Hand-over after the visit to an operator of exhibition halls and shopping centres.

They want a wheeled humanoid reception robot: a human outline in gold, with a face, two arms and five-fingered hands. It greets visitors, bows, waves, shakes hands and gives out leaflets. Volume: 100 a year.

- Their gesture library drives 25 axes: two for travel, three for the head, five in each arm and one for each finger.
- Height 1,400 to 1,800 mm; mass at most 50 kg. With its arms down it passes an 800 mm doorway with 40 mm free on each side.
- It drives at 0.4 m/s or more, climbs a 1:12 ramp, stands on it without power, and crosses 5 mm cable strips.
- It notices visitors, obstacles and the edges of stairs.
- Each hand carries 0.2 kg. Fingertips reach at least 550 mm from the shoulder. A visitor's pull of 50 N at the palm, in any direction, must neither tip the robot nor break it.
- It runs 7.5 h on a charge at an average of 48 W, on 24 V. Their docks touch two pads 40 mm apart, 31 mm above the floor.
- It carries their tablet, 245 x 166 x 11 mm with VESA 75 holes, centred 1,000 to 1,300 mm above the floor.
- Indoor use, 10 to 40 °C, with humid summers. It travels upright and strapped in a van, with jolts of 2 g.
- A stop button cuts all drives, and releasing it starts nothing. One person must be able to wheel a stopped or flat robot away.
- Battery and fuses are reached with hand tools, without taking the upper body apart.

The maker is a small robot workshop with assembly benches and a test area. Local suppliers offer machining, casting, sheet metal, welding, plastics moulding and forming, composites, printing, gears, springs, circuit boards and painting.

**Design reasoning**

**What a hall does to a tall, light robot**

I budget about 45 kg: base 23, column and shoulder frame 5, shells 7, tablet and boards 3, head and neck 1.8, arms 5.4. A 1:12 ramp asks 45 × 9.81 / 12 = 37 N, or 1.4 N m at each 152 mm wheel. A 50 N pull on a level arm, 1,214 mm up, tips with 61 N m.

**Staying upright and keeping grip**

1. *Two drive wheels and four castors.* The centre of mass lies near the column, about 100 mm behind the axle. Wheels with only a tail castor would resist 441 N × 0.1 m = 44 N m forward, and tip. Front castors move that line out to 193 mm, which gives 85 N m.

2. *Sprung drives.* At the foot of the ramp, rigid wheels would hang 6 mm clear between the castors. So each drive slides on two posts in ball bushings, 8 mm down and 2 mm up. Four springs of 37 N and 84 N of drive weight press the wheels down with about 230 N; 185 N remain at the ramp's foot. This push lies 93 mm behind the front castors and takes 230 × 0.093 = 21 N m off the 85, which leaves 64.

3. *Geared 60 W motors.* 0.19 N m × 50 × 0.75 gives 7 N m at the wheel. The surplus over the ramp is for thresholds. Power-off brakes hold 0.06 × 50 = 3 N m.

**A skin that swells round a spine that must not**

4. *A steel column carries the upper body.* Load-bearing shells would need fewer parts, but nylon shells move with moisture and would take the shoulders along. In the van, 17 kg at 1.05 m above the foot and 2 g make 350 N m. The 40 x 40 x 2 tube (3,470 mm³ with its rounded corners) sees 101 MPa.

5. *Skirt and hip shell are rotationally moulded in PA6, 4 mm thick.* At 100 a year this needs only light moulds and gives closed forms without a join. Together they grow up to 6.5 mm in moist air and 1.3 mm with heat, so the hip shell has 8 mm to slide on the waist ring. Chest halves and tail hatch are open forms: vacuum-formed ABS.

**Lifting an arm with small motors**

6. *Spread comes first, then swing.* The arm's weight asks about 5 N m of the spread (an estimate), and a 6 N m servo gives only 2 for long. It gets 4:1, through a toothed sector of 96 mm pitch radius. With swing first, that sector would sit in a shoulder housing 74 mm high; inside the chest there is room. A carrier swings out on a pin at the chest's top corner, and its servo's pinion walks along the fixed sector.

7. *A worm drives the swing.* A geared servo would let the arm sink at every stop. The worm's estimated efficiency of 0.47 is just below one half, so the arm should not drive it back; a test with run-in, greased gears and vibration must confirm this.

| Axis | Needed, N m | Working / peak, N m |
|---|---|---|
| Spread | 5 (estimate) | 7 / 21 |
| Swing | 9.81 × (0.4×0.17 + 0.3×0.30 + 0.3×0.42 + 0.2×0.51) = 3.8 | 5 / 15 |
| Twist, elbow | 9.81 × (0.3×0.10 + 0.3×0.22 + 0.2×0.31) = 1.6 | 2 / 6 |
| Wrist | 0.2 × 9.81 × 0.03 = 0.06 for the payload | 0.5 / 1.5 |
| Nod | 1.8 × 9.81 × (0.1 × sin 20° + 0.03 × cos 20°) = 1.1 | 2 / 6 |
| Head tilt, head turned 60° | 1.8 × 9.81 × (0.065 × sin 15° + 0.026 × cos 15°) = 0.7 | 1.1 / 3.4 |
| Head turn, neck tilted 25° | 1.8 × 9.81 × 0.03 × sin 25° = 0.2 | 1.1 / 3.4 |
| Finger | light grip | 0.1 / 0.3 |

8. *Bearings take the visitor's pull; servos give torque.* Twist and wrist each turn on an aluminium hub in two bearings. At the wrist, 50 N at the palm puts 50 × 162.5 / 24 = 339 N on the upper bearing and 389 N on the lower. The elbow is the exception: its servo's own shaft carries one side of the forearm's fork. A sideways pull at the palm loads that shaft with about 50 × 310 / 40 = 388 N, and the servo's maker must say whether it bears this. The pinion has a bearing inside its teeth for 6 / 0.024 / cos 20° = 266 N at stall.

**Ten fingers without ten motors in them**

9. A micro servo measures 23 x 12 x 22 mm and a finger link 16 x 15, so motors cannot sit in the fingers. Five servos stand in each cuff and wind 0.5 mm steel tendons. Crossed link wires bend the further joints, and elastic cords straighten them. A working servo pulls 0.1 / 0.00445 = 22 N.

**Looking round on a bare neck**

10. Two uprights carry a gimbal inside the head. The nodding servo sits in the chest and works through a rod, which keeps the neck slim. The head turns ±60°, nods ±20° and tilts ±15°.

**Power, stopping and sensing**

11. A 24 V, 15 Ah pack lies low in the tail. A relay feeds the wheel driver and two 12 V converters. The stop button drops that relay, and only a reset button closes it again; the computer stays on. A lever on the back opens both wheel brakes by Bowden cables.

12. The loom climbs the column. Each arm has two fused leads, with slack at every joint. A lidar looks through a slot 122 to 149 mm up, helped by three ultrasonic pairs, a presence sensor and four range sensors under the plate.

**Making, at 100 a year**

- Base plates, motor brackets and trays: laser-cut steel, bent where needed; shoulder plates and arm spars in aluminium.
- Arm, hand, neck and head covers and frames: sintered PA12, which needs no tools or draft. Most bearing seats are milled afterwards, and the hands' wire ways are drilled.
- Hubs, sleeves and finger drums: turned aluminium. Worm: turned steel. Pinion (steel) and sector (aluminium): hobbed.
- Lenses and light ring: printed resin.
- Bought: wheel motors, servos, swing gearmotors, bronze worm wheels, bearings, castors, battery, lidar, computer, converters and speakers.

**Assembly and service**

1. Bolt column, castors, battery strap and deck to the chassis plate; insert the drives from below.
2. Lower skirt, knee ring, hip shell and waist ring over the column.
3. Bolt on trays, then the shoulder frame with the neck.
4. Build arms and hands on the bench; hang each on its spread pin.
5. Fit chest front, tablet, switch panel, chest back and head.
6. Slide the battery in from the tail; close its door and the hatch.

Four screws free the hatch, two more the battery door. Two screws open the chest's fuse lid.

**Check against the brief**

- 25 axes: met, 2 + 3 + 10 + 10. None bends the waist, so a bow is a 20° nod; the operator must be asked whether that will do.
- Height: met, 1,605 mm. Doorway: met, about 600 mm wide, so 100 mm free on each side.
- Mass: 45 kg estimated, to be weighed.
- Speed: met, one turn a second is 0.48 m/s.
- Ramp: climbing and holding met by torque, 7 and 3 N m against 1.4, and by grip, 185 × 0.5 = 92 N against 37. At the crest the front castors lift about 5 mm, because the drives rise only 2; they must rise 6.
- 5 mm strip: missed from a standstill. The front castors pass with about 54 N of push. The tail pair carries 156 N and needs about 153, against a grip near 115 at a friction of 0.5. It needs a run-up or a slanting approach. The tail pair must get 75 mm wheels, which need 156 × 0.58 = 90 N. Such castors stand about 100 mm tall where the plate leaves 45, so they need wells on either side of the battery's way in.
- Payload: arm torques met; grip to be tested. Reach: met, 198 + 341 + 82 = 621 mm.
- 50 N pull: missed. With a straight arm pulled fore and aft, the worm wheel sees 50 × 0.508 = 25 N m against its 15 peak. A sideways pull puts 50 × 0.552 = 28 N m on the spread, against 21. A pull across the forearm can put 50 × 0.31 = 15.5 N m on the elbow or twist servo, against 6. Each of these four axes needs a slip clutch, set between its working and peak torque, an angle sensor on the arm's side of it, which only the swing has now, and end stops that bear the full pull; the room and weight this takes in the arm must be worked out. The wrist servo sees 50 × 0.03 = 1.5 N m, all of its peak, and its gears must be tested under that pull. With the upper arm fully raised and the forearm upright, the palm is 1,214 + 127 + 310 = 1,651 mm up and the pull tips with 83 N m, against 64 forward. Backward, the front castors lift at only 55 × 0.41 = 23 N m, and the robot rocks until the drives reach their lower stops. Sideways, the line from drive wheel to tail castor lies 155 mm from the centre of mass and holds at most 441 × 0.155 = 68 N m. Backward and sideways tipping need a tilt test. The front castors must move forward and the tail pair apart, until the sums hold 83 N m in every direction; the foot grows, and the drives need more travel on ramps. The model below still lacks this stance, the clutches and the larger tail wheels, and must not be released without all three.
- Run time: 24 × 15 / 48 = 7.5 h, met only with a new battery, with no reserve for ageing. A larger pack is needed, and room for it.
- Dock pads and tablet: met; pads 40 mm apart and 31 mm up, tablet centre at 1,190 mm.
- Heat and damp: to be tested, since 7.8 mm of calculated growth leaves only 0.2 of the 8 mm of room. The cutting tolerance of both shells comes on top, so the gap must be made wider. Neck and shoulders are unsealed against dust.
- Van: the column's tube bears a single jolt, 101 MPa against a yield of 235. The fatigue of the weld at its foot must be worked out; the rest to be tested.
- Stop and restart: met. Without power, spread, twist, elbow and neck sink, since only the swing is meant to lock itself. Their speed and force on a trapped hand must be measured before release, and brakes or dampers added if they can hurt.
- Wheeling away: possible by the lever; effort to be tested.
- Battery and fuse access: met. Sensing: to be tested.
- The mask clears the neck by only about 2 mm with all head axes at their ends, an estimate to be tested.

design.py (build123d, millimetres) builds the pieces and their assembly, and ends with product, the parts list, where each made piece names the folder of its shop programs. Its other words: bodies: what moves as one, the first standing still; joins: how the copies of a body hold; joints: a tree, each at 0 in the pose drawn; stops: copies that meet at the end of a range; loops: pins that close a linkage; couples: gears, screws, belts and cables; rolls: how it runs on the floor; springs: their two ends; cables: drawn only; order: each copy with the way it comes from, and how far; show: about six seconds of the product at work; along: threaded on before the wire is fixed; yearly: how many are made in a year; spec: the ratings, loads, sizes and flows of such a product; drives: what moves each axis; tools: tool points with their payload. Part 1 of 6:

FILE: design.py
"""Wheeled humanoid reception robot with 25 driven axes. It faces -y; its left arm lies at +x."""
import math
from bisect import bisect
from collections import namedtuple
from contextlib import contextmanager
from functools import cache
from itertools import accumulate

from build123d import *


# ================================================================ sizes

POSE = {1: dict(spread=62, swing=0, twist=90, elbow=106, wrist=0, finger=14, thumb=5),
        -1: dict(spread=62, swing=0, twist=65, elbow=0, wrist=-35, finger=14, thumb=0)}
HEAD_POSE = dict(roll=-6, yaw=-22)
RANGES = dict(spread=(0, 68), swing=(-30, 130), twist=(-95, 95), elbow=(0, 108), wrist=(-90, 90), finger=(0, 80), thumb=(0, 45),
              pitch=(-20, 20), roll=(-15, 15), yaw=(-60, 60))

BODY_ROWS = [(30, 240, -232, 242, 2, 0.16), (50, 263, -258, 257, 2, 0.165), (78, 278, -282, 269, 2, 0.165), (115, 275, -291, 270, 2, 0.16),
             (160, 250, -279, 257, 2, 0.145), (205, 214, -243, 229, 2, 0.12), (255, 175, -196, 189, 2, 0.075), (310, 142, -149, 147, 2, 0.035),
             (375, 125, -119, 119, 2.1, 0.01), (445, 117, -104, 104, 2.2, 0), (520, 120, -101, 104, 2.3, 0), (600, 131, -103, 110, 2.3, 0),
             (680, 149, -107, 120, 2.3, 0), (750, 157, -108, 126, 2.3, 0), (815, 146, -104, 115, 2.3, 0), (871, 123, -95, 89, 2.5, 0),
             (895, 111, -90, 76, 2.5, 0)]
CHEST_ROWS = [(850, 123, -95, 89, 2.5, 0), (940, 122, -97, 86, 2.6, 0), (1010, 127, -100, 88, 2.7, 0), (1075, 138, -105, 94, 2.9, 0),
              (1140, 146, -108, 100, 3.2, 0), (1200, 150, -102, 102, 3.4, 0), (1250, 151, -88, 97, 3.4, 0), (1278, 147, -68, 86, 3.3, 0),
              (1295, 134, -46, 72, 3, 0), (1307, 102, -24, 55, 2.6, 0), (1316, 56, -4, 34, 2.2, 0)]
HEAD_ROWS = [(1350, 24, -83, -30, 2.3, 0), (1360, 41, -87, 2, 2.1, 0), (1378, 56, -91, 38, 2, 0), (1400, 69, -95, 69, 2, 0),
             (1430, 81, -101, 89, 2, 0), (1470, 89, -106, 98, 2.1, 0), (1505, 91, -106, 98, 2.2, 0), (1550, 85, -97, 89, 2.3, 0),
             (1580, 69, -78, 68, 2.2, 0), (1597, 44, -51, 41, 2.1, 0), (1604, 17, -23, 13, 2, 0), (1605, 6, -11, 1, 2, 0)]
UPPER_ARM_ROWS = [(-200, 24, -31, 31, 4, 0), (-160, 24, -31, 31, 4, 0), (-125, 24, -31, 31, 4, 0), (-108, 25, -31, 31, 3.8, 0),
                  (-96, 28, -32, 32, 2.9, 0), (-85, 32, -33, 33, 2.2, 0), (-74, 33, -33, 33, 2, 0)]
FOREARM_ROWS = [(-160, 23.5, -23.5, 23.5, 2, 0), (-120, 26.5, -24, 24, 2.4, 0), (-80, 29, -24.5, 24.5, 2.8, 0), (-42, 31, -25, 25, 3.2, 0)]
PALM_ROWS = [(-338, 36, -7, 13, 4, 0), (-318, 37, -10, 14, 3.6, 0), (-295, 35, -14, 15, 3, 0), (-273, 28, -16, 15, 2.5, 0),
             (-257, 20, -16, 15, 2.1, 0), (-247, 17, -16, 16, 2, 0), (-234, 18, -18, 18, 2, 0)]
CHEST_PARTING, CHEST_DRAFT = 8, 0.04
BODY_WALL, CHEST_WALL, HEAD_WALL, COVER_WALL = 4, 3, 2, 2
SLIP = 0.15  # between printed pieces that are pushed together
GLUE = 0.03  # thickness of a bond, and the gap where a curved shell bears
RIB = 0.17  # height of the crush ribs on a printed spigot
TIGHT = 0.04  # of a light press fit in plastics
DOWEL_SLOT = (1, 0.02)  # room of a pair's second dowel in its slot: toward the first one, and across
NYLON_SEATS = {16: 15.94, 32: 31.92}  # milled for bearings of these diameters; nylon grows 0.1 a metre and degree more than steel: they grip up to 45 C

# Base
PLATE_T, PLATE_TOP = 5, 50
WHEEL_D, WHEEL_W, TRACK, AXLE_Y = 152, 32, 380, -95
GEARHEAD, GEARHEAD_X, GEARHEAD_OFFSET, GEARHEAD_PCD, AXLE_D = 80, 160, 20, 94, 15
MOTOR_Z = WHEEL_D / 2 + GEARHEAD_OFFSET
BRACKET_T, BRACKET_Z, BRACKET_RELIEF = 4, 55, 12
GUIDE_X, GUIDE_Y, GUIDE_D, GUIDE_LENGTH, GUIDE_THREAD, GUIDE_CAP, BUFFER = 140, 60, 12, 75, 14, (30, 3), (20, 2)  # cap and buffer: diameter, thickness
BUSHING_D, BUSHING_LENGTH, BUSHING_FLANGE, BUSHING_PCD, BUSHING_WEB = 21, 57, (32, 6), 32, 2  # LMK12LUU; its flange's width and thickness
SPRING_D, SPRING_WIRE, SPRING_COILS, SPRING_FREE = 26, 2, 6, 74
SHOE_SCREWS = [(x, y) for x in (92, 112) for y in (-53, 53)]
BRAKE_D, BRAKE_LENGTH, BRAKE_LEVER, BRAKE_LUG, BRAKE_THROW = 40, 20, 30, 19, 12  # the release cable's radius, its casing's stop, and the lever's angle
CASTOR_AT, CASTOR_HOLES, CASTOR_WHEEL, CASTOR_TRAIL = (98, 208), 32, 35, 14
STEM_AT, STEM_D, STEM_LENGTH = (143, -202), 12, 15  # the front castors
BATTERY, BATTERY_Y, STRAP_T, STRAP_W, STRAP_FEET = (190, 105, 95), 112, 2, 56, [(x, y) for x in (-114, 114) for y in (-16, 16)]
DOOR_T, DOOR_W, DOOR_PAD, DOOR_SCREWS = 3, 130, 5, [(36, -45), (36, 45)]
BATTERY_SOCKET = (60, 70)  # x, height over the plate
LIDAR_Y, LIDAR_Z, LIDAR_D, LIDAR_PCD, RISER_T, RISER_FEET = -150, 99, 70, 52, 2, [(x, y) for x in (-50, 50) for y in (-24, 24)]
CONTACT_Y, CONTACT_Z, CONTACT_X, CONTACT_FEET = 284, 31, 20, [(-16, 268), (16, 268)]
DECK_Z, DECK_T, POST_D = 172, 3, 14
POSTS = [(side * x, y) for side in (1, -1) for x, y in ((114, -14), (106, 164))]
SKIRT_SCREWS = [(radius, side * angle) for side in (1, -1) for radius, angle in ((228, 24), (240, 92))]  # angles from the front
SKIRT_MOUTH, SKIRT_MOUTH_R, STEM_NOTCH = 192, 104, 30
TAIL_Y, TAIL_WINDOW = 120, [(157, PLATE_TOP - 10), (157, 150, 40), (138, 200, 40), (44, 330, 30)]
HATCH_LAP, HATCH_TOP, HATCH_T, HATCH_SCREWS_Z, HATCH_VENTS = 26, 392, 2.5, (100, 290), [(z, 180 + 6 * k) for z in (262, 274) for k in range(-3, 4)]
HATCH_HOLE = 5.5  # for M4, with room for the skirt to swell
RANGE_SENSORS = [(side * x, y, side * angle) for x, y, angle in ((62, -200, 0), (62, 256, 135)) for side in (1, -1)]  # they look at an angle from the front
SLOT_Z, SLOT_ANGLE, SLOT_END_D, BORDER_W, BORDER_T = (122, 149), 56, 63, 9, 2
SONARS, SONAR_PITCH, SONAR_HOLE, SONAR_D = [(241, 0), (180, 60), (180, -60)], 26, 22, 16  # z, angle from the front
PRESENCE_Z, PRESENCE_HOLE = 471, 16
Module = namedtuple("Module", "length width height")
MODULES = {"Computer": Module(112, 106, 34), "Wheel driver": Module(120, 64, 30), "Converter": Module(60, 53, 27), "Relay": Module(52, 34, 34),
           "Main fuse": Module(36, 18, 20), "Small fuse": Module(36, 18, 20), "Charge diode": Module(40, 18, 12), "Amplifier": Module(40, 34, 14),
           "Terminal block": Module(54, 56, 22), "Swing driver": Module(22, 28, 7), "Hand regulator": Module(24, 14, 7), "Range sensor": Module(24, 16, 16)}
MODULE_EAR = 5  # from a module's end to its screw
Plug = namedtuple("Plug", "length width depth grip")
PLUGS = {"Battery": Plug(16, 8, 8, 12), "Power": Plug(11, 7, 6, 6), "Servo": Plug(11, 5, 6, 2), "Signal": Plug(9, 4, 5, 3), "Small": Plug(6, 3, 3.5, 1.5)}
# The sockets on top of the modules: x, y, plug
PORTS = {"Computer": {"supply": (-44, 20, "Servo"), "base board": (44, -20, "Signal"),
                      **{name: (12 * k - 30, -44, "Signal") for k, name in enumerate(("sound", "head camera", "lidar", "tablet", "chest camera", "chest board"))}},
         "Wheel driver": {"supply": (-48, 20, "Power"), "enable": (-30, 20, "Signal"), "bus": (48, 20, "Signal"), "left motor": (46, -20, "Power"),
                          "right motor": (-46, -20, "Power"), "left brake": (28, -20, "Signal"), "right brake": (-28, -20, "Signal")},
         "Converter": {"in": (-20, 0, "Power"), "out": (20, 0, "Power"), "computer": (20, -16, "Servo"), "board": (4, -16, "Signal")},
         "Relay": {"in": (18, -10, "Power"), "left rail": (18, 10, "Power"), "wheels": (-18, -10, "Power"), "right rail": (-18, 10, "Power"),
                   "coil": (0, -11, "Signal"), "mirror": (0, -3.5, "Signal"), "stop": (0, 4, "Signal"), "reset": (0, 11.5, "Signal")},
         "Main fuse": {"in": (11, 0, "Power"), "out": (-11, 0, "Power")},
         "Small fuse": {"in": (11, 0, "Servo"), "out": (-11, 0, "Servo")},
         "Charge diode": {"socket": (-13, 0, "Servo"), "dock": (0, 0, "Servo"), "out": (13, 0, "Servo")},
         "Swing driver": {"bus": (0, 0, "Servo"), "motor": (0, 9, "Signal"), "sensor": (0, -9, "Small")},
         "Amplifier": {"usb": (12, 0, "Signal"), "supply": (-12, 0, "Signal"), "right speaker": (12, -10, "Signal"), "left speaker": (12, 10, "Signal"),
                       "microphone": (-12, -10, "Signal")},
         "Terminal block": {"left rail": (-18, -21, "Power"), "logic": (0, -21, "Servo"), "right rail": (18, -21, "Power"),
                            **{name: (13 * k - 19.5, 22, "Servo") for k, name in enumerate(("left arm", "left shoulder", "right shoulder", "right arm"))},
                            **{name: (13 * k - 19.5, 13, "Signal") for k, name in enumerate(("sound", "pitch", "head", "tablet"))},
                            "bus": (6.5, 5, "Signal"), "board": (19.5, 5, "Signal")}}
DECK_MODULES = {"computer": ("Computer", 0, 114, 0), "wheel driver": ("Wheel driver", 0, -66, 0), "right supply": ("Converter", -103, -64, -90),
                "left supply": ("Converter", 98, 112, -90), "logic supply": ("Converter", -76, 16, 90), "relay": ("Relay", -92, 112, 90),
                "main fuse": ("Main fuse", 0, 182, 0), "logic fuse": ("Small fuse", 58, 182, 0), "charge fuse": ("Small fuse", -58, 182, 0),
                "diode": ("Charge diode", -122, 24, 90)}
DECK_BUSH, TAIL_BUSH = (0, 43), (133, 156)
BOARD, BOARD_T, BOARD_HOLES, BOARD_LIFT = (76, 80), 1.6, [(x, y) for x in (-21, 33) for y in (-36, 36)], 6
DECK_BOARD = (74, 14)
BOARD_PLUGS = {"supply": (-31, -21), "output 1": (-17, -4), "output 2": (-17, 8), "presence": (-17, 22), "bus": (7, -34), "relay": (-32, -34),
               "sonar 1": (31, 21), "sonar 2": (31, 3), "sonar 3": (31, -15), "usb": (7, 33),
               **{f"range {k + 1}": (-32, 12 * k - 6) for k in range(len(RANGE_SENSORS))}}
LAMP_BOARD, LAMP_HOLES, LAMP_PITCH, LAMP_PLUG = (76, 18), [(-16, 0), (16, 0)], 32, (-25, -4)

# Column and torso
COLUMN, COLUMN_WALL, COLUMN_R, COLUMN_Y, COLUMN_TOP = 40, 2, 4, 6, 1150
FOOT, FOOT_T, FOOT_HOLES = 100, 6, [(x, y) for x in (-38, 38) for y in (-38, 38)]
KNEE_Z, WAIST_Z, BAND, WAIST_LIP = 435, 871, 8, 3
HIP_PLAY = 8  # skirt and hip shell are cut dry; together they grow up to 6.5 in moist air, and 1.3 more at 40 C
RIM_WALL, RIM_DEPTH, RING_PLAY = 3, 15, 0.3  # the shells' rims are routed to size inside, for the rings' spigots
COLLAR_BORE, COLLAR_WALL = COLUMN + 1, 4
WAIST_BOLT_Z, TRAY_BOLTS_Z, FRAME_BOLTS_Z = 885, (930, 1025), (1068, 1132)
WAIST_SCREWS, WAIST_SCREW_Z = (78, -78, 140, -140), 884
TRAY_T, TRAY_X, TRAY_Z = 3, (-44, 70), (920, 1038)
AMPLIFIER, TRAY_BOARD, FUSE_BLOCK = ("Amplifier", 52, 1006, -90), (-6, 978), ("Terminal block", 0, 978, 0)
LID_T, LID_LAP, LID_SCREW_X = 2, 5, 44  # over the fuses
SPEAKER_Y, SPEAKER_Z, SPEAKER_BOX, SPEAKER_SCREWS = -43, 955, (46, 72, 20), [(0, -41), (0, 41)]
DUCT_DEPTH, DUCT_MOUTH = 13, (38, 58)  # from the chest's outside to the speaker's face
GRILLE, GRILLE_HOLE = [(7 * column, 12 * row) for column in range(-2, 3) for row in range(-2, 3)], 4.5
FRAME_T, FRAME_FRONT, FRAME_BACK = 4, -28, 40  # inner faces of the two shoulder plates
ARM_WINDOWS, WINDOW_R = [((-37, 48), (1097, 1284)), ((-52, 48), (1097, 1252))], 12  # y and z: for the hinge, and further forward for the carrier
NECK_HOLE, NECK_Y = (72, 60), 15
TABLET, TABLET_AT, TABLET_TILT, DISPLAY, VESA = (245, 166, 11), (0, -112, 1190), 12, (207, 129), 75
TABLET_SCREWS = [(side * x, z) for side in (-1, 1) for x, z in ((20, 1167), (11, 1213))]  # the upper heads lie between the spread servos
TABLET_WINDOW, PANEL_WINDOW, FUSE_WINDOW = (32, 1154, 1226), (42, 1137, 1221), (36, 949, 993)  # half width, bottom, top
CAMERA_Z, CAMERA_HOLE, MICROPHONE_Z, MICROPHONE_HOLE = 1098, 18, 1278, 6.2
PANEL_Y, PANEL_T, PANEL_WEB, PANEL_FOOT = 94, 5, 3, 6.4
PANEL_LEGS, PANEL_PADS = [(x, z) for x in (-52, 52) for z in (1156, 1220)], [(-52, 1188), (52, 1188)]
STOP_AT, SWITCH_AT, JACK_AT, RESET_AT = (-20, 1189), (24, 1204), (31, 1174), (12, 1174)
RELEASE_Z, RELEASE_BODY, RELEASE_SCREWS = 1151, (20, 18), [(-15, 0), (15, 0)]  # the brakes' release lever; its body's width and depth
RELEASE_PIVOT, RELEASE_CRANK, RELEASE_ARM, RELEASE_OUTLET = -6, 6, 32, 2.5
BLOCK_X, BLOCK_Z, BLOCK_SCREWS, TOP_SCREWS = (100, 125), 1261, {FRAME_FRONT: (107, 1266), FRAME_BACK: (112, 1266)}, [(107, -4), (119, -4), (113, 22)]

# Servos: the output shaft is the z axis, and the case lies under z = 0
Servo = namedtuple("Servo", "nose length width height horn_d horn_pcd thread holes ears plug sockets")
LARGE = Servo(15, 65, 30, 44, 26, 20, 3, [(x, y) for x in (32, 45) for y in (-11, 11)], None,
              "Servo", [Plane((42, y, -22), x_dir=(1, 0, 0), z_dir=(0, y, 0)) for y in (15, -15)])
STANDARD = Servo(10, 40, 20, 38, 20, 14, 3, [(x, y) for x in (-14, 34) for y in (-5, 5)], (7.5, 9, 11.5),  # ears: reach, top, underside
                 "Signal", [Plane((30, 0, z), x_dir=(0, 1, 0), z_dir=(1, 0, 0)) for z in (-32, -24)])
MINI = Servo(7, 29, 14, 32, 16, 11, 2, [(12.5, -4), (12.5, 4)], None, "Small", [Plane((x, 0, -32), x_dir=(0, 1, 0), z_dir=(0, 0, -1)) for x in (12, -2)])
MICRO = Servo(6, 23, 12, 22, 4.8, 0, 2, [(-8.5, 0), (19.5, 0)], (4.5, 5.5, 7), "Small", [Plane((5.5, 0, -22), x_dir=(1, 0, 0), z_dir=(0, 0, -1))])
IDLER_SEAT_RISE, IDLER_LENGTH, IDLER_CAP_T = 3, 7.8, 2
HORN = 4.5  # height of a horn's face over its case
SPLINE_TEETH, SPLINE_ROOT, SPLINE_Z = 20, 4.3, (0.5, 3.5)  # the micro servo's output: a 20T servo spline, 4.8 over the teeth
CLINCH_HOLE, BUSH_HOLE, RIVET_NUT_HOLE, RIVET_NUT_HEAD = 4.2, 22, 6, 0.8
CLIP_LOOP, CLIP_REACH, CLIP_T = 8.4, 8, 2
BEARINGS = {"688": (8, 16, 5), "6000": (10, 26, 8), "6002": (15, 32, 9), "6706": (30, 37, 4), "6804": (20, 32, 7), "6806": (30, 42, 7)}
CIRCLIPS = {20: (19, 1.2), 30: (28.6, 1.5)}  # DIN 471, by shaft: groove and thickness

# Neck and head
PITCH_Z, ROLL_RISE, LEVER, CRANK, CRANK_Z = 1383, 32, 32, 16, 1252
NECK_DECK_Z, POST_GAP, POST_OUT, YOKE_WALL = 1292, 13.5, 33.5, (15, 23)
YOKE_SCREWS = [(x, z) for x in (-19, 19) for z in (1239, 1266)]
SHROUD_TOP, SHROUD_FEET, NECK_LAMP_Y = 1366, [(-48, 24), (48, 24)], 40
SHROUD_EDGE, SHROUD_SLOT = [(-7.5, NECK_DECK_Z - 1), (-2, NECK_DECK_Z + 24)], (24, 6.6, 1343)  # y, z of its front edges; length, width, z of the driver's ways
ROLL_FACE, YAW_FACE = -19, 64  # top faces of the roll and yaw servos, from the roll axis
HEAD_AXIS_Y, HEAD_FRAME_Z, HEAD_FRAME_T, HEAD_MOUTH = 25, 1492, 4, 58
THROAT_D, THROAT_Y = 110, 0  # the opening under the jaw, which passes the neck with pitch, roll and yaw all at their ends
NAPE = [(4, 1383), (45, 1408), (86, 1421)]  # y, z on the arc of the skull's lower rim, which has a land of 1
BROW_Z, EAR_Y, MASK_GAP, RING_Z, RING_D = 1504, 4, 0.8, 1485, 30
RING_BOSS, RING_BOSS_Y, CHIN, CHIN_RISE = 36, -107, [(15, 1353), (14, 1379)], 1.5
EYE = [(20, 1481), (57, 1486), (69, 1501), (20, 1494)]
FACE_LINES = [[(0, 1474), (0, 1380)], [(0, 1380), (15, 1380), (54, 1433), (92, 1441)], [(15, 1380), (16, 1355)]]
BROW_WINDOW = [(0, 1509), (6, 1520), (-6, 1520)]
MASK_SCREWS, SKULL_SCREWS, HEAD_CLIP = [(-66, -30), (66, -30)], (140, -140), (-42, -30, 1487)

# Shoulder carrier: x outward and z up from the spread pin
PIVOT_X, PIVOT_Z, PIN_D, PIN_PLAY, LUG_D, SPREAD_STOPS = 140, 1258, 8, 0.35, 22, (-1, 71)
LUG_GAP, LUG_PLAY, BUSH_PLAY = 2, 0.2, 0.1  # between a lug and its fork, and what a boss or a bush leaves of it
PIVOT_BUSH = (10, 6)  # diameter, length
SPUR_MODULE, SECTOR_TEETH, PINION_TEETH, SECTOR_W, BACKLASH = 1.5, 128, 32, 10, 0.15
PINION_ANGLE, SECTOR_SPAN, SECTOR_INNER = 27, (-2, 27), 80  # span in teeth
SECTOR_SCREWS, SECTOR_DOWELS = [(87, 7), (87, 35), (87, 63)], [(87, 16), (87, 71)]  # radius, angle
SPUR_CENTRES = SPUR_MODULE * (SECTOR_TEETH + PINION_TEETH) / 2
PINION_X, PINION_Z = -SPUR_CENTRES * math.cos(math.radians(PINION_ANGLE)), -SPUR_CENTRES * math.sin(math.radians(PINION_ANGLE))
PINION_Y, PINION_HUB_D, PINION_PILOT, PINION_WEB, PINION_RECESS, PINION_RELIEF = (29, 37), 34, 1.5, 4.5, 28, (35, 0.5)
GUARD_Y, GUARD_D, GUARD_BORE, GUARD_WALL, GUARD_EAR, GUARD_SCREWS = (26.5, 39.5), 57, 52.6, 2, 3, [(32, 68), (32, -68)]  # radius, angle from the mesh
APRON_T, APRON_WEB, APRON_SPAN = 2.5, 8, (35, 106)  # over the sector's teeth, between these angles below the inward level
SPIGOT_ARC = (24, 312)  # the guard's spigot is round between these angles, and flat toward the apron
STOP_R, STOP_ANGLE, STOP_BOSS, STOP_SLOT, STOP_INSERT = 65, 14, 16, 11, (8, 12, 1)  # the stop screw's radius and angle; its insert's diameter, length and flange
SPREAD_SERVO_Y, SWING_DROP, CARRIER_SPLIT, CARRIER_FACE = 19, 44, -9, 10
CARRIER_Y, CARRIER_Z, TAIL_Z = (-48, 28), (-94, -14), -101
CARRIER_WINDOW, CARRIER_LINE_X, MOTOR_BULGE = [(-41, -50), (-33, -67), (-44, -63)], 1, (43, -90, -71)  # on its front; the bulge's diameter and ends
CARRIER_SCREWS, CARRIER_DOWELS = [(21, -21), (21, -87), (-7, -87), (-43, -54), (-43, -34)], [(-43, -44), (14, -76)]
WORM_MODULE, WHEEL_TEETH, WORM_D, WORM_LENGTH, WORM_CHAMFER, WHEEL_FACE, WORM_BACKLASH = 1.25, 32, 16, 24, 2, 10, 0.2
WORM_Y, WORM_LEAD = -(WORM_MODULE * WHEEL_TEETH + WORM_D) / 2, math.pi * WORM_MODULE
WORM_HELIX = math.degrees(math.atan(WORM_MODULE / WORM_D))
WORM_SEATS, WORM_END, WORM_SET_SCREW, MOTOR_D, MOTOR_FACE, MOTOR_LENGTH = (19, -17), -31, -28, 28, -34, 55  # from the swing axis
MOTOR_PLATE, MOTOR_SCREWS, MOTOR_PLAY, END_FLOAT = (34, 22, 2), [(-10, 0), (10, 0)], 0.4, 0.1
SHAFT_SEATS, SHAFT_END, SHAFT_FLANGE, FLANGE_PCD, WHEEL_PIN_X = (-36, -1), -40, (11, 17), 28, -21
SENSOR_X, SENSOR_SCREWS, SWING_DRIVER_X, CARRIER_CLIP = -42, [(0, -22), (0, 22)], -93, (-66, -12)

# Arm: z up from the swing axis, x outward from the arm's own axis
ARM_OUT, UPPER_ARM = 80, 198
HOUSING_END, HOUSING_HALF, HOUSING_TOP, HOUSING_DEPTH, HOUSING_BEND, HOUSING_EDGE = -68, 35, 37, 32, 42, 15
COLLAR_D, COLLAR_Z, COLLAR_GROOVES, BOSS_AT = 68, (-76, -46), (-55, -64), (-6, 3)
VENT, VENT_AT = (18, 4.6), (29, 3)  # the slot beside the boss
SPINE_Z, SPINE_H, RIM_LINE_X, PANEL_LINE_Z = (-13, 15), 1, -62, -32  # the flat rib from the boss to the rim, and two panel lines
CORE_HALF, HOUSING_SCREWS, TWIST_SERVO_Z = 20, [(-56, 0), (23, -12)], -22
Sleeve = namedtuple("Sleeve", "bearing d bottom top")  # holds a pair of bearings, one in each end
TWIST, WRIST = Sleeve("6806", 47, -67, -31), Sleeve("6804", 38, -151, -120)
CORE_TUBE_D, HUB_FOOT, HUB_FOOT_D, HUB_FOOT_W, HUB_BORE = 53, (-96, -84), 55, 34, 26.5
SPAR_T, SPAR_W, SPAR_END, COVER_SCREWS_Z = 2, 30, -173, (-102, -138)
SPAR_SCREWS, SPAR_DOWELS = ([(-y, -90), (y, -90)] for y in (6.5, 12.5))
ELBOW_D, CHEEK, FORK_END, FORK_SPIGOT = 60, (27, 31.5), -44, 12
WRIST_Z, WRIST_SERVO_Z, CUFF_END, CUFF_D = -157, -100, -238, (47, 43)
FOREARM_SCREWS_Z, FOREARM_GROOVE_Z, CUFF_SCREWS_Z, CUFF_SLOT_Z, CUFF_OVALS_Z = -50, -56, -233, -206, (-167, -199)
WRIST_FLANGE, WRIST_FLANGE_PCD, WRIST_BORE, WRIST_WINDOW, CUFF_FLOOR = (-158, -152), 30, 16, (9, -113), 4  # the window's diameter and z
DRUM_EAR, REGULATOR_Y, REGULATOR_Z = 1.2, 13.6, -78.5

# Hand: the palm faces -y, and the left thumb lies at +x
FINGERS = {"index": (27, -334), "middle": (9, -341), "ring": (-9, -334), "little": (-27, -327)}
KNUCKLE_Y, THUMB_ROOT, THUMB_JOINT = 3, (6, -4, -256), (24, -37, -294)
PHALANX_W, PHALANX_T, PHALANX_R, TONGUE_W, TONGUE_R, JOINT_GAP, FINGER_PIN = 16, 15, 5, 7, 5.2, 7.8, 2.5
PROXIMAL, MIDDLE, FINGERTIP = 32, 25, 25
PALM_WALL, PALM_FLOOR, PALM_COVER_Y, PALM_COVER_Z, PALM_SCREWS = 2.2, -314, 6, (-311, -254), [(1, -274), (2, -302)]
TENDON_D, TENDON_X, LINK_X, LINK_SLIT, LINER_D, ELASTIC_D, ELASTIC_Y, KNOT_Z = 0.5, 4.8, 2.4, 0.9, 2, 1.5, 5.2, -15.5
LINER_WAY, CORD_WAY, LINK_WAY, CROSS_WAY, CORD_WAY_Y, LINK_WAY_Y, WAY_LENGTH = 2.2, 1.9, 1.2, 1.8, 5.5, 5.9, 8  # drilled past the tongues
EYES, EYE_RUN = [(14.7, 9.3), (12.8, 11.6), (9.9, 12)], (-4.5, -5.5, -18)  # where the liners begin, and their run
DRUM_D, DRUM_Z, DRUM_GROOVE, DRUM_FLANGES, DRUM_EYE = 8.4, (0.5, 4.5), (1.5, 3.5), (10.8, 11.8), (1, 4.8)  # the tendon's eye: diameter, radius
STATION_Z, STATION_PITCH, RACK_Y = -171.5, 12.5, 2.5  # the finger servos in the cuff
RACK_D, RACK_DEPTH, NOSE_D, NOSE_TOP = 37.8, (-13, 7), WRIST_BORE - 0.5, -150
SPLITTER_D, SPLITTER_Z, NOSE_SLOT, COIL_R, COIL_TURNS, COIL_Z = 12, (-158, -146), 9, 5.5, 5, (-119, -138)

# ================================================================ modelling helpers

CUT = Mode.SUBTRACT
X, Y, Z = Vector(1, 0, 0), Vector(0, 1, 0), Vector(0, 0, 1)
SIDES = (1, -1)


class Skin:
    """A smooth surface about z through rows (z, half width, front y, back y, fullness, lobes), widest at y = mid.

    With draft, its flanks narrow by that share from there to the front and to the back."""

    def __init__(self, rows, mid=None, draft=0):
        self.rows, self.mid, self.draft = rows, mid, draft
        steps = [math.hypot(b[0] - a[0], max(abs(v - u) for u, v in zip(a[1:4], b[1:4]))) for a, b in zip(rows, rows[1:])]
        self.knots = [0, *accumulate(steps)]
        self.bends = [self.curvatures(column, steps) for column in zip(*rows)]

    @staticmethod
    def curvatures(values, h):
        """Second derivatives of the natural cubic spline through the values."""
        m = [0.0] * len(values)
        for _ in range(40):
            for i in range(1, len(h)):
                kink = (values[i + 1] - values[i]) / h[i] - (values[i] - values[i - 1]) / h[i - 1]
                m[i] = (6 * kink - h[i - 1] * m[i - 1] - h[i] * m[i + 1]) / (2 * (h[i - 1] + h[i]))
        return m

    def row(self, s):
        k = min(max(bisect(self.knots, s) - 1, 0), len(self.rows) - 2)
        h = self.knots[k + 1] - self.knots[k]
        t = (s - self.knots[k]) / h
        return [(1 - t) * a + t * b - t * (1 - t) * ((2 - t) * m[k] + (1 + t) * m[k + 1]) * h * h / 6
                for a, b, m in zip(self.rows[k], self.rows[k + 1], self.bends)]

    def outer(self, s, angle):
        z, half, front, back, full, lobes = self.row(s)
        mid = (front + back) / 2 if self.mid is None else self.mid
        across, ahead = math.sin(math.radians(angle)), math.cos(math.radians(angle))
        r = (abs(across) ** full + abs(ahead) ** full) ** (-1 / full)
        r *= 1 - lobes * math.cos(math.radians(3 * angle)) - lobes ** 2 * math.cos(math.radians(6 * angle))
        depth = front - mid if ahead > 0 else mid - back
        return half * r * across * (1 - self.draft * r * abs(ahead)), mid + depth * r * ahead, z

    def inward(self, s, angle, inset):
        p = self.outer(s, angle)
        if not inset:
            return p
        u = [b - a for a, b in zip(self.outer(s, angle - 0.5), self.outer(s, angle + 0.5))]
        v = [b - a for a, b in zip(self.outer(s - 0.5, angle), self.outer(s + 0.5, angle))]
        n = (u[1] * v[2] - u[2] * v[1], u[2] * v[0] - u[0] * v[2], u[0] * v[1] - u[1] * v[0])
        return tuple(a - inset * b / math.hypot(*n) for a, b in zip(p, n))

    def run_to(self, z, angle=0, inset=0):
        low, high = -8, self.knots[-1] + 8
        for _ in range(22):
            s = (low + high) / 2
            low, high = (s, high) if self.inward(s, angle, inset)[2] < z else (low, s)
        return s

    def point(self, z, angle, inset=0):
        """The point at height z, at an angle from the front toward +x, inset under the surface."""
        return Vector(*self.inward(self.run_to(z, angle, inset), angle, inset)[:2], z)

    def plane(self, z, angle, inset=0):
        """The tangent plane there: x level, z outward."""
        p = self.point(z, angle, inset)
        across = self.point(z, angle + 1, inset) - self.point(z, angle - 1, inset)
        return Plane(p, x_dir=across, z_dir=across.cross(self.point(z + 1, angle, inset) - self.point(z - 1, angle, inset)))

    def arc(self, z, inset, side):
        points = [self.point(z, 90 * side + 10 * k, inset) for k in range(19)]
        for end in (0, -1):
            points[end] = Vector(points[end].X, self.mid, z)
        run, lean = (points[1] - points[0]).length, self.draft * points[0].X / abs(points[9].Y - self.mid)
        return Edge.make_spline(points, [Vector(-lean, way * side) * run for way in SIDES], parameters=list(range(19)), scale=False)

    def outline(self, z, inset=0, side=0, past=0):
        """The level section: all round, or its front (side -1) or back (1) half, which reaches past the parting."""
        if not side and self.draft:
            return Wire([self.arc(z, inset, half) for half in SIDES])
        if not side:
            return Wire([Edge.make_spline([self.point(z, 180 + 10 * k, inset) for k in range(36)], periodic=True, parameters=list(range(37)))])
        arc = self.arc(z, inset, side)
        corners = [arc @ 1, *([arc @ 1 - Y * side * past, arc @ 0 - Y * side * past] if past else []), arc @ 0]
        return Wire([arc, *(Edge.make_line(a, b) for a, b in zip(corners, corners[1:]))])

    @cache
    def solid(self, z0, z1, inset=0, side=0, past=0, step=22):
        s0, s1 = self.run_to(z0), self.run_to(z1)
        count = max(round((s1 - s0) / step), 3)
        levels = [z0, *(self.row(s0 + (s1 - s0) * k / count)[0] for k in range(1, count)), z1]
        return Solid.make_loft([self.outline(z, inset, side, past) for z in levels])


BODY, CHEST, HEAD = Skin(BODY_ROWS, 0), Skin(CHEST_ROWS, CHEST_PARTING, CHEST_DRAFT), Skin(HEAD_ROWS)
UPPER_SKIN, FOREARM, PALM = Skin(UPPER_ARM_ROWS, 0), Skin(FOREARM_ROWS, 0), Skin(PALM_ROWS)


def polar(radius, angle):
    return radius * math.cos(math.radians(angle)), radius * math.sin(math.radians(angle))


def circle_of(pcd, count=4, first=45):
    return [polar(pcd / 2, first + 360 * k / count) for k in range(count)]


def both_sides(half):
    """An outline that is symmetric about its first coordinate, from its right half."""
    return [*half, *[(-p[0], *p[1:]) for p in half[::-1] if p[0]]]


def outline(corners):
    """A face in the XY plane from corners (u, v) or (u, v, radius)."""
    face = Face(Wire.make_polygon([c[:2] for c in corners]))
    for c in corners:
        if len(c) > 2:
            face = face.fillet_2d(c[2], [min(face.vertices(), key=lambda v: math.hypot(v.X - c[0], v.Y - c[1]))])
    return face


def rectangle(u0, u1, v0, v1, r=0):
    return [(u, v, r) if r else (u, v) for u, v in ((u0, v0), (u1, v0), (u1, v1), (u0, v1))]


def extruded(shape, axis, start, end):
    """A face or its corners, drawn in (y, z), (x, z) or (x, y), extruded along X, Y or Z from start to end."""
    plane = Plane.YZ.offset(start) if axis == X else Plane.XZ.offset(-start) if axis == Y else Plane.XY.offset(start)
    return Solid.extrude(plane * (outline(shape) if isinstance(shape, list) else shape), axis * (end - start))


def prism(shape, axis, start, end, mode=Mode.ADD):
    add(extruded(shape, axis, start, end), mode=mode)


def block(x0, x1, y0, y1, z0, z1, mode=Mode.ADD, r=0):
    prism(rectangle(x0, x1, y0, y1, r), Z, z0, z1, mode)


def spot(axis, u, v, w):
    """The point at w along an axis, and at (u, v) across it."""
    return Vector(w, u, v) if axis == X else Vector(u, w, v) if axis == Y else Vector(u, v, w)


def rods(d, axis, start, end, places=((0, 0),), mode=Mode.ADD):
    add([Solid.make_cylinder(d / 2, abs(end - start), Plane(spot(axis, u, v, min(start, end)), z_dir=axis)) for u, v in places], mode=mode)


def holes(d, axis, start, end, places=((0, 0),)):
    rods(d, axis, start, end, places, CUT)


def dowel_seats(d, t, pair):
    """Through a plate on z = 0: a hole for the first dowel of a pair, and for the second a slot that points at it."""
    first, second = (Vector(p) for p in pair)
    holes(d, Z, 0, t, pair[:1])
    with BuildSketch(Plane(second, x_dir=second - first, z_dir=Z)) as slot:
        SlotOverall(*(d + room for room in DOWEL_SLOT))
    extrude(slot.sketch, t, Z, mode=CUT)


def drilled(d, planes, outside, inside):
    """Holes square to a curved face, each at the origin of one of its tangent planes."""
    add([Solid.make_cylinder(d / 2, outside + inside, plane.offset(-inside)) for plane in planes], mode=CUT)


def bosses(d, planes, near, far):
    add([Solid.make_cylinder(d / 2, far - near, plane.offset(-far)) for plane in planes])


def revolved(profile, plane=Plane.XY, mode=Mode.ADD):
    """Revolves a closed profile of (radius, height) about the normal of a plane."""
    add(plane * Solid.revolve(Plane.XZ * outline(profile), 360, Axis.Z), mode=mode)


def seat(d, axis, mouth, floor, place=(0, 0), lead=0.5):
    """A bore with a lead-in chamfer at its mouth."""
    depth = abs(floor - mouth)
    revolved([(0, 0), (d / 2 + lead, 0), (d / 2, lead), (d / 2, depth), (0, depth)],
             Plane(spot(axis, *place, mouth), z_dir=axis * math.copysign(1, floor - mouth)), CUT)


def stepped(steps, chamfer=0.5):
    """The outside of a turned piece, rising in z, from steps (diameter, from, to); both ends are chamfered."""
    line = [(d / 2, z) for d, z0, z1 in steps for z in (z0, z1)]
    (r0, z0), (r1, z1) = line[0], line[-1]
    return [(r0 - chamfer, z0), (r0, z0 + chamfer), *line[1:-1], (r1, z1 - chamfer), (r1 - chamfer, z1)]


def turned(line):
    revolved([(0, line[0][1]), *line, (0, line[-1][1])])


def folded(line, t, width):
    """Sheet of thickness t along a line of (x, z) corners on its one face, bent square at an inner radius of t. The metal lies to the line's left."""
    ways = [Vector(b[0] - a[0], b[1] - a[1]).normalized() for a, b in zip(line, line[1:])]
    lefts = [Vector(-w.Y, w.X) * t for w in ways]
    near, far = [line[0]], [tuple(Vector(line[0]) + lefts[0])[:2]]
    for k, corner in enumerate(line[1:-1]):
        turns_left = ways[k].cross(ways[k + 1]).Z > 0
        near.append((*corner, 2 * t if turns_left else t))
        far.append((*tuple(Vector(corner) + lefts[k] + lefts[k + 1])[:2], t if turns_left else 2 * t))
    prism([*near, line[-1], tuple(Vector(line[-1]) + lefts[-1])[:2], *far[::-1]], Y, -width / 2, width / 2)


def toothed(module, teeth, first, last, backlash=BACKLASH, shift=0, most=math.inf):
    """Edges of the involute teeth first to last, 20 degrees, shifted outward but no further than a radius; tooth 0 stands on +x."""
    pitch, pressure = module * teeth / 2, math.radians(20)
    base, root, tip = pitch * math.cos(pressure), pitch + shift - 1.25 * module, min(pitch + shift + module, most)
    involute = lambda angle: math.tan(angle) - angle
    thickness = math.pi * module / 2 + 2 * shift * math.tan(pressure) - backlash
    half = lambda r: math.degrees(thickness / (2 * pitch) + involute(pressure) - involute(math.acos(min(base / r, 1))))
    edges = []
    for k in range(first, last + 1):
        at = 360 * k / teeth
        up, down = ([polar(r, at + way * half(r)) for r in (root, pitch + shift, tip)] for way in (-1, 1))
        edges += [Edge.make_three_point_arc(*up), Edge.make_three_point_arc(up[2], polar(tip, at), down[2]), Edge.make_three_point_arc(*down[::-1]),
                  Edge.make_line(down[0], polar(root, at + 360 / teeth - half(root)))]
    return edges


def spigot(body):
    """A spigot along z with play all round, and four crush ribs that take it up; body gives its solid at an inset."""
    add(body(GLUE + RIB))
    add(body(GLUE) & extruded(both_sides([(2.5, -50), (2.5, -2.5), (50, -2.5), (50, 2.5), (2.5, 2.5), (2.5, 50)]), Z, -400, 0))


def tangent(solid, start, way):
    """The tangent plane where a ray first meets a skin; its z points back at the ray."""
    point, normal = min(solid.find_intersection_points(Axis(start, way)), key=lambda hit: (hit[0] - Vector(start)).length)
    return Plane(point, z_dir=normal if normal.dot(way) < 0 else -normal)


def mirrored(piece, plane=Plane.XZ):
    with BuildPart() as twin:
        add(piece.mirror(plane))
    return twin.part


CLEAR = {2: 2.4, 3: 3.4, 4: 4.5, 5: 5.5, 6: 6.6, 2.2: 2.6, 2.9: 3.3, 3.5: 3.9}  # clearance holes
PILOT = {2.2: 1.7, 2.9: 2.3, 3.5: 2.7}  # for tapping screws
PITCH = {2: 0.4, 3: 0.5, 4: 0.7, 5: 0.8, 6: 1, 8: 1, 12: 1.75, 22: 1}

# ================================================================ standard parts and bought units

# Screw heads: diameter and height by thread
HEADS = {"ISO4762": {2: (3.8, 2), 3: (5.5, 3), 4: (7, 4), 5: (8.5, 5), 6: (10, 6)}, "ISO7380": {3: (5.7, 1.65), 4: (7.6, 2.2), 5: (9.5, 2.75), 6: (10.5, 3.3)},
         "TAPPING": {2.2: (4.2, 1.8), 2.9: (5.5, 2.4), 3.5: (6.6, 2.9)}, "ISO10642": {4: (9, 2.5)}, "ISO4026": {3: (3, 0)}}


@cache
def make_screw(standard, d, length):
    across, high = (size / k for size, k in zip(HEADS[standard][d], (2, 1)))
    point = 0.8 * d if standard == "TAPPING" else 0.12 * d
    shank = [(0, -length), (0.1 * d if standard == "TAPPING" else d / 2 - point, -length), (d / 2, point - length)]
    head = {"ISO4762": [(d / 2, 0), (across, 0), (across, 0.9 * high), (0.9 * across, high)],
            "ISO7380": [(d / 2, 0), (across, 0), (across, 0.2 * high), (0.45 * across, high)],
            "TAPPING": [(d / 2, 0), (across, 0), (across, 0.55 * high), (0.65 * across, high)],
            "ISO10642": [(d / 2, -high), (across, 0)], "ISO4026": [(d / 2, 0)]}[standard]
    top = head[-1][1]
    with BuildPart() as screw:
        revolved([*shank, *head, (0, top)])
        if standard == "TAPPING":
            prism(both_sides([(0.1 * d, -0.45 * d), (0.1 * d, -0.1 * d), (0.45 * d, -0.1 * d), (0.45 * d, 0.1 * d), (0.1 * d, 0.1 * d), (0.1 * d, 0.45 * d)]),
                  Z, top / 2, top, CUT)
        else:
            prism(circle_of((0.92 if standard == "ISO4762" else 0.6) * d, 6, 0), Z, top - 0.35 * d, top, CUT)
    return screw.part


@cache
def make_nut(d, flats, height):
    with BuildPart() as nut:
        prism(circle_of(flats / math.cos(math.pi / 6), 6, 0), Z, 0, height)
        holes(d, Z, 0, height)
    return nut.part


@cache
def make_ring(bore, outside, height):
    """A washer, shim or plain spacer; without a bore, a disc."""
    with BuildPart() as ring:
        rods(outside, Z, 0, height)
        if bore:
            holes(bore, Z, 0, height)
    return ring.part


@cache
def make_grooved_pin(d, length, grip):
    """For a hole of its own size; the ridges beside the three grooves at its upper end are drawn as the hole squeezes them."""
    with BuildPart() as pin:
        turned(stepped([(d - 0.02, 0, length - grip), (d + 0.08, length - grip, length)], d / 10))
        for angle in (0, 120, 240):
            prism([polar(0.4 * d, angle), polar(d, angle - 15), polar(d, angle + 15)], Z, length - grip + 0.2, length, CUT)
    return pin.part


@cache
def make_dowel(d, length):
    with BuildPart() as pin:
        turned(stepped([(d, 0, length)], d / 10))
    return pin.part


@cache
def make_circlip(shaft):
    groove, t = CIRCLIPS[shaft]
    with BuildPart() as clip:
        rods(groove + 4.6, Z, 0, t, [(-0.5, 0)])
        block(0, groove / 2 + 4, -4, 4, 0, t, r=1.5)
        holes(groove, Z, 0, t)
        block(0, shaft, -0.6, 0.6, 0, t, CUT)
        holes(1.7, Z, 0, t, [(groove / 2 + 2, y) for y in (-2.2, 2.2)])
    return clip.part


@cache
def make_pivot_bush():
    d, length = PIVOT_BUSH
    with BuildPart() as bush:
        turned(stepped([(d + 0.03, 0, length)], 0.3))
        for mouth in (0, length):
            seat(PIN_D, Z, mouth, length / 2, lead=0.4)
    return bush.part


@cache
def make_rivet_nut():
    """Drawn without the bulge that setting raises behind the wall"""
    with BuildPart() as nut:
        turned(stepped([(RIVET_NUT_HOLE + TIGHT, -10.5, 0), (9, 0, RIVET_NUT_HEAD)], 0.3))
        holes(4, Z, -10.5, RIVET_NUT_HEAD)
    return nut.part


@cache
def make_stop_insert():
    """The stop screw's head is tightened on its flange. Its knurl, which is melted into the nylon, is drawn as a light press fit"""
    d, length, flange = STOP_INSERT
    with BuildPart() as insert:
        turned(stepped([(d + TIGHT, -length, -flange), (d + 3, -flange, 0)], 0.3))
        holes(6, Z, -length, 0)
    return insert.part


@cache
def make_cable_clip():
    """A P-clip; its screw is the z axis, and its loop lies along y."""
    with BuildPart() as clip:
        block(-4, CLIP_REACH, -4, 4, 0, CLIP_T)
        rods(CLIP_LOOP, Y, -4, 4, [(CLIP_REACH, CLIP_LOOP / 2 + 0.1)])
        holes(6, Y, -4, 4, [(CLIP_REACH, CLIP_LOOP / 2 + 0.1)])
        holes(CLEAR[2.9], Z, 0, CLIP_T)
    return clip.part


@cache
def make_e_clip(groove, outside, thickness):
    """It opens toward +x."""
    with BuildPart() as clip:
        rods(outside, Z, 0, thickness)
        holes(groove, Z, 0, thickness)
        block(0, outside, -0.42 * groove, 0.42 * groove, 0, thickness, CUT)
    return clip.part


@cache
def make_clinch_nut():
    with BuildPart() as nut:
        turned(stepped([(6.3, -2, 0), (CLINCH_HOLE + 0.03, 0, 1.4)], 0.2))
        holes(3, Z, -2, 1.4)
    return nut.part


@cache
def make_cable_bush():
    """Drawn as a press fit, without the fingers that snap behind the plate"""
    with BuildPart() as bush:
        turned(stepped([(BUSH_HOLE + TIGHT, -6, 0), (BUSH_HOLE + 3, 0, 1.5)]))
        holes(BUSH_HOLE - 4, Z, -6, 1.5)
    return bush.part


@cache
def make_bearing_ring(code, inner):
    bore, outside, width = BEARINGS[code]
    race = bore + 0.32 * (outside - bore)
    with BuildPart() as ring:
        turned(stepped([(race if inner else outside, 0, width)], 0.2))
        holes(bore if inner else race + 0.4, Z, 0, width)
    return ring.part


def keyed(plug, more=0):
    """A plug's section: two corners are cut off, so that it goes in one way only."""
    x, y, cut = plug.length / 2 + more, plug.width / 2 + more, plug.width / 3
    return both_sides([(x, -y), (x, y - cut), (x - cut, y)])


@cache
def make_plug(kind):
    """z = 0 is its socket's mouth. Its contacts and their grip are drawn as a light press fit"""
    size = PLUGS[kind]
    with BuildPart() as plug:
        prism(keyed(size, 0.01), Z, -size.depth, 0)
        chamfer(plug.faces().sort_by(Axis.Z)[0].edges(), 0.3)
        prism(keyed(size, 0.6), Z, 0, size.grip)
    return plug.part


SPLITTER_PORT = Plane.XY.offset(SPLITTER_Z[1])


@cache
def make_wrist_connector():
    """A moulded splitter in the rack's nose: one 5 A socket, and a lead of its own to each finger servo"""
    with BuildPart() as splitter:
        turned(stepped([(SPLITTER_D - 0.1, *SPLITTER_Z)]))
        socket(SPLITTER_PORT, "Signal")
    return splitter.part


@cache
def make_drum_screw():
    with BuildPart() as screw:
        turned([(0.8, -5), (1, -4.8), (1, 0), (3.3, 0), (3.3, 0.5), (2, 0.6), (1.5, 1.8)])
        prism(circle_of(1.5, 6, 0), Z, 0.9, 1.8, CUT)
    return screw.part


def socket(plane, kind, collar=False):
    """A keyed socket whose mouth lies on a plane."""
    size = PLUGS[kind]
    if collar:
        add(plane * extruded(keyed(size, 1.2), Z, -size.depth - 0.5, 0))
    add(plane * extruded(keyed(size), Z, -size.depth - 0.1, 0), mode=CUT)


def tapped(d, axis, start, end, places=((0, 0),), male=False):
    """Threads of a bought unit, for the list of pieces."""
    return [dict(male=male, d=d, pitch=PITCH[d], **{"from": tuple(spot(axis, u, v, start)), "to": tuple(spot(axis, u, v, end))}) for u, v in places]


def case_threads(servo):
    top = [] if servo.ears else tapped(servo.thread, Z, 0, -7, servo.holes)
    bottom = tapped(3, Z, -servo.height, 7 - servo.height, servo.holes) if servo is LARGE else []
    return top + bottom + (tapped(4, Z, -servo.height, 9 - servo.height) if servo in (LARGE, STANDARD) else [])


def horn_threads(servo):
    if servo is MICRO:
        return tapped(2, Z, SPLINE_Z[1], -2)
    return tapped(servo.thread, Z, HORN, 0.5, circle_of(servo.horn_pcd, 4, 0)) + (tapped(4, Z, HORN, -3) if servo is LARGE else [])


def cut_threads(threads):
    add([Solid.make_cylinder(t["d"] / 2, (Vector(t["to"]) - t["from"]).length, Plane(t["from"], z_dir=Vector(t["to"]) - t["from"])) for t in threads], mode=CUT)


def servo_case(servo):
    with BuildPart() as case:
        block(-servo.nose, servo.length - servo.nose, -servo.width / 2, servo.width / 2, -servo.height, 0, r=1.5)
        if servo.ears:
            reach, top, under = servo.ears
            block(-servo.nose - reach, servo.length - servo.nose + reach, -0.42 * servo.width, 0.42 * servo.width, -under, -top)
            holes(CLEAR[2.9 if servo is STANDARD else 2.2], Z, -under, -top, servo.holes)
        holes(4.9 if servo is MICRO else 8.1, Z, -5, 0)
        if case_threads(servo):
            cut_threads(case_threads(servo))
        for plane in servo.sockets:
            socket(plane, servo.plug)
    return case.part


def spline(play=0):
    return [polar((SPLINE_ROOT if k % 2 else MICRO.horn_d) / 2 + play, 180 * k / SPLINE_TEETH) for k in range(2 * SPLINE_TEETH)]


def servo_horn(servo):
    """The output shaft with its horn; the micro servo's ends in a bare spline on a shoulder."""
    with BuildPart() as horn:
        if servo is MICRO:
            rods(servo.horn_d, Z, -5, SPLINE_Z[0])
            rods(servo.horn_d + 1.2, Z, 0.1, SPLINE_Z[0])
            prism(spline(), Z, *SPLINE_Z)
        else:
            turned(stepped([(8, -5, 0.5), (servo.horn_d, 0.5, HORN)], 0.3))
        cut_threads(horn_threads(servo))
    return horn.part


@cache
def make_large_servo():
    return servo_case(LARGE)


@cache
def make_large_servo_output():
    return servo_horn(LARGE)


@cache
def make_standard_servo():
    return servo_case(STANDARD)

@cache
def make_standard_servo_output():
    return servo_horn(STANDARD)


@cache
def make_mini_servo():
    return servo_case(MINI)


@cache
def make_mini_servo_output():
    return servo_horn(MINI)


@cache
def make_micro_servo():
    return servo_case(MICRO)


@cache
def make_micro_servo_output():
    return servo_horn(MICRO)


def module_holes(kind):
    return [(way * (MODULES[kind].length / 2 + MODULE_EAR), 0) for way in SIDES]


def module_sockets(kind):
    return {name: (Plane((x, y, MODULES[kind].height + 1)), plug) for name, (x, y, plug) in PORTS.get(kind, {}).items()}


@cache
def make_module(kind):
    """A cased electronic unit with two mounting ears and its sockets; the larger ones have cooling ribs."""
    length, width, height = MODULES[kind]
    with BuildPart() as unit:
        block(-length / 2, length / 2, -width / 2, width / 2, 0, height, r=2)
        block(-length / 2 - MODULE_EAR - 4, length / 2 + MODULE_EAR + 4, -7, 7, 0, 2, r=2)
        holes(CLEAR[3], Z, 0, 2, module_holes(kind))
        if kind in ("Computer", "Wheel driver", "Converter"):
            add([extruded(rectangle(-length / 2, length / 2, y - 2, y + 2), Z, height - 5, height) for y in range(8 - width // 2, width // 2 - 5, 8)], mode=CUT)
        for x in {"Main fuse": [0], "Small fuse": [0], "Terminal block": range(-21, 22, 7)}.get(kind, []):  # blade fuses
            y = -7 * (kind == "Terminal block")
            block(x - 2, x + 2, y - 5.5, y + 5.5, height, height + 5)
        if kind == "Range sensor":
            holes(7, Y, width / 2 - 1, width / 2, [(-5, height - 6), (5, height - 6)])  # its two windows
        for plane, plug in module_sockets(kind).values():
            socket(plane, plug, collar=True)
    return unit.part


GEARMOTOR_THREADS = tapped(6, Z, 0, -12, [(x + GEARHEAD_OFFSET, y) for x, y in circle_of(GEARHEAD_PCD)])
AXLE_SHOULDER, AXLE_END = TRACK / 2 - WHEEL_W / 2 - GEARHEAD_X, TRACK / 2 + 10 - GEARHEAD_X
MOTOR_BACK = -100
BRAKE_MID = MOTOR_BACK - BRAKE_LENGTH / 2


@cache
def make_wheel_motor():
    """Brushless 24 V 60 W motor with a 50:1 spur gearhead on an 80 mm flange; z is the output shaft.

    The spring-applied brake on its back has a slot for its release lever, and a stop for the cable's casing on either side"""
    axis, eye = [(GEARHEAD_OFFSET, 0)], GEARHEAD_OFFSET + BRAKE_LEVER
    with BuildPart() as motor:
        block(GEARHEAD_OFFSET - GEARHEAD / 2, GEARHEAD_OFFSET + GEARHEAD / 2, -GEARHEAD / 2, GEARHEAD / 2, -56, 0, r=4)
        chamfer(motor.faces().sort_by(Axis.Z)[-1].edges(), 1.5)
        rods(GEARHEAD - 4, Z, MOTOR_BACK, -56, axis)
        rods(BRAKE_D, Z, MOTOR_BACK - BRAKE_LENGTH, MOTOR_BACK, axis)
        block(GEARHEAD_OFFSET, eye, -10, 10, BRAKE_MID - 1.6, BRAKE_MID + 1.6, CUT)
        rods(23.9, Z, BRAKE_MID - 1.6, BRAKE_MID + 1.6, axis)
        for way in SIDES:
            block(eye - 5, eye + 4, way * (BRAKE_LUG - 4), way * BRAKE_LUG, BRAKE_MID - 5, MOTOR_BACK + 1)
        holes(2.5, Y, -BRAKE_LUG, BRAKE_LUG, [(eye, BRAKE_MID)])
        turned(stepped([(24, -1, 3)]))
        holes(20.1, Z, -20, 3)
        cut_threads(GEARMOTOR_THREADS)
    return motor.part


@cache
def make_wheel_brake_lever():
    """Turned either way about the motor's axis, z, its cam lifts the brake's armature; the brake's springs bring it back"""
    with BuildPart() as lever:
        block(0, BRAKE_LEVER + 4, -4, 4, -1.5, 1.5, r=2)
        holes(24, Z, -1.5, 1.5)
        holes(1.6, Y, -4, 4, [(BRAKE_LEVER, 0)])
    return lever.part


@cache
def make_wheel_motor_shaft():
    with BuildPart() as shaft:
        turned(stepped([(20, -20, AXLE_SHOULDER), (AXLE_D - 0.02, AXLE_SHOULDER, AXLE_END - 0.5)]))
        block(5, 9.5, -2.48, 2.48, AXLE_SHOULDER + 2, AXLE_END - 3)  # key DIN 6885, 5 x 5
        holes(6, Z, AXLE_END - 15, AXLE_END)
    return shaft.part


@cache
def make_wheel():
    """Polyurethane tyre on a keyed hub."""
    r, hub = WHEEL_D / 2, AXLE_END - AXLE_SHOULDER
    with BuildPart() as wheel:
        revolved([(AXLE_D / 2, 0), (18, 0), (20, 11), (r - 20, 11), (r - 18, 0), (r, 0, 6), (r, WHEEL_W, 6), (r - 18, WHEEL_W), (r - 20, 19), (20, 19),
                  (18, hub), (AXLE_D / 2, hub)])
        block(5, 9.8, -2.5, 2.5, 0, hub, CUT)
    return wheel.part


CASTOR_H = PLATE_TOP - PLATE_T
CASTOR_SCREWS = circle_of(CASTOR_HOLES * math.sqrt(2))


@cache
def make_castor_plate():
    with BuildPart() as plate:
        block(-22, 22, -22, 22, CASTOR_H - 2, CASTOR_H, r=4)
        rods(26, Z, CASTOR_H - 5, CASTOR_H - 2)
        rods(8, Z, CASTOR_H - 8, CASTOR_H - 5)
        holes(CLEAR[4], Z, CASTOR_H - 2, CASTOR_H, CASTOR_SCREWS)
    return plate.part


@cache
def make_castor_fork():
    r = CASTOR_WHEEL / 2
    with BuildPart() as fork:
        prism([(-10, CASTOR_H - 5.1), (-10, CASTOR_H - 12), (CASTOR_TRAIL - 2, r - 6, 4), (CASTOR_TRAIL + 8, r - 4, 4), (12, CASTOR_H - 5.1)], X, -11, 11)
        block(-9, 9, -30, 40, 0, CASTOR_H - 8.1, CUT)
        holes(8.1, Z, CASTOR_H - 9, CASTOR_H)
        rods(6, X, -11, 11, [(CASTOR_TRAIL, r)])
    return fork.part


@cache
def make_castor_wheel():
    with BuildPart() as wheel:
        revolved([(3.05, -8.8), (CASTOR_WHEEL / 2, -8.8, 3), (CASTOR_WHEEL / 2, 8.8, 3), (3.05, 8.8)])
    return wheel.part


@cache
def make_castor_stem():
    with BuildPart() as stem:
        turned(stepped([(8, CASTOR_H - 8, CASTOR_H - 5), (26, CASTOR_H - 5, CASTOR_H - 3), (STEM_D, CASTOR_H - 3, CASTOR_H + STEM_LENGTH)]))
        prism(circle_of(22 / math.cos(math.pi / 6), 6, 0), Z, CASTOR_H - 3, CASTOR_H)
    return stem.part


GUIDES, GUIDE_TOP, SPRING_SEAT = [(GUIDE_X, way * GUIDE_Y) for way in SIDES], CASTOR_H + GUIDE_LENGTH, BRACKET_Z + BRACKET_T + BUSHING_FLANGE[1]
GUIDE_THREADS = tapped(6, Z, 0, GUIDE_THREAD) + tapped(6, Z, GUIDE_LENGTH, GUIDE_LENGTH - GUIDE_THREAD)
WHEEL_TRAVEL = (CASTOR_H + BUFFER[1] - BRACKET_Z, GUIDE_TOP - BUFFER[1] - BRACKET_Z - BRACKET_T - BUSHING_LENGTH)  # from buffer to buffer


@cache
def make_guide_post():
    with BuildPart() as post:
        turned(stepped([(GUIDE_D - 0.02, 0, GUIDE_LENGTH)]))
        cut_threads(GUIDE_THREADS)
    return post.part


@cache
def make_linear_bushing():
    half, flange = BUSHING_FLANGE[0] / 2, BUSHING_FLANGE[1]
    with BuildPart() as bushing:
        block(-half, half, -half, half, 0, flange, r=4)
        turned(stepped([(BUSHING_D, 0, BUSHING_LENGTH)]))
        seat(GUIDE_D, Z, 0, BUSHING_LENGTH)
        holes(CLEAR[4], Z, 0, flange, circle_of(BUSHING_PCD))
        holes(7.5, Z, BUSHING_WEB, flange, circle_of(BUSHING_PCD))
    return bushing.part


BATTERY_PORT = Plane((-BATTERY_SOCKET[0], -BATTERY[1] / 2 - 8, BATTERY_SOCKET[1]), x_dir=X, z_dir=-Y)


@cache
def make_battery():
    length, width, height = BATTERY
    with BuildPart() as pack:
        block(-length / 2, length / 2, -width / 2, width / 2, 0, height)
        fillet(pack.edges(), 4)
        socket(BATTERY_PORT, "Battery", collar=True)  # XT60
    return pack.part


@cache
def make_battery_pad():
    """Foam 7 thick, drawn squeezed."""
    with BuildPart() as pad:
        block(-DOOR_PAD, 0, 5 - DOOR_W / 2, DOOR_W / 2 - 5, 10, 50)
    return pad.part


@cache
def make_lidar():
    r = LIDAR_D / 2
    with BuildPart() as lidar:
        turned([(r, 0), (r, 26), (r - 4, 28), (r - 4, 30), (r - 2, 30), (r - 2, 46), (r - 6, 50)])
        holes(3, Z, 0, 7, circle_of(LIDAR_PCD))
    return lidar.part


SONAR_CANS = [(-SONAR_PITCH / 2, 0), (SONAR_PITCH / 2, 0)]


@cache
def make_sonar():
    """Two 16 mm transducers on their board; z = 0 is the bezel's inner end."""
    with BuildPart() as sonar:
        block(-23, 23, -10, 10, -3, 0)
        rods(SONAR_D, Z, 0, 11, SONAR_CANS)
        holes(SONAR_D - 4, Z, 10, 11, SONAR_CANS)
        rods(6, Z, 10, 10.6, SONAR_CANS)
    return sonar.part


def button_sensor(neck, depth, flange, height):
    """A round sensor that goes into a shell from outside, with a domed face."""
    with BuildPart() as sensor:
        revolved([(0, -depth), (neck / 2 - 0.5, -depth), (neck / 2, 0.5 - depth), (neck / 2, 0),
                  (flange / 2, 0), (flange / 2, height, 0.8 * height), (0, height)])
    return sensor.part
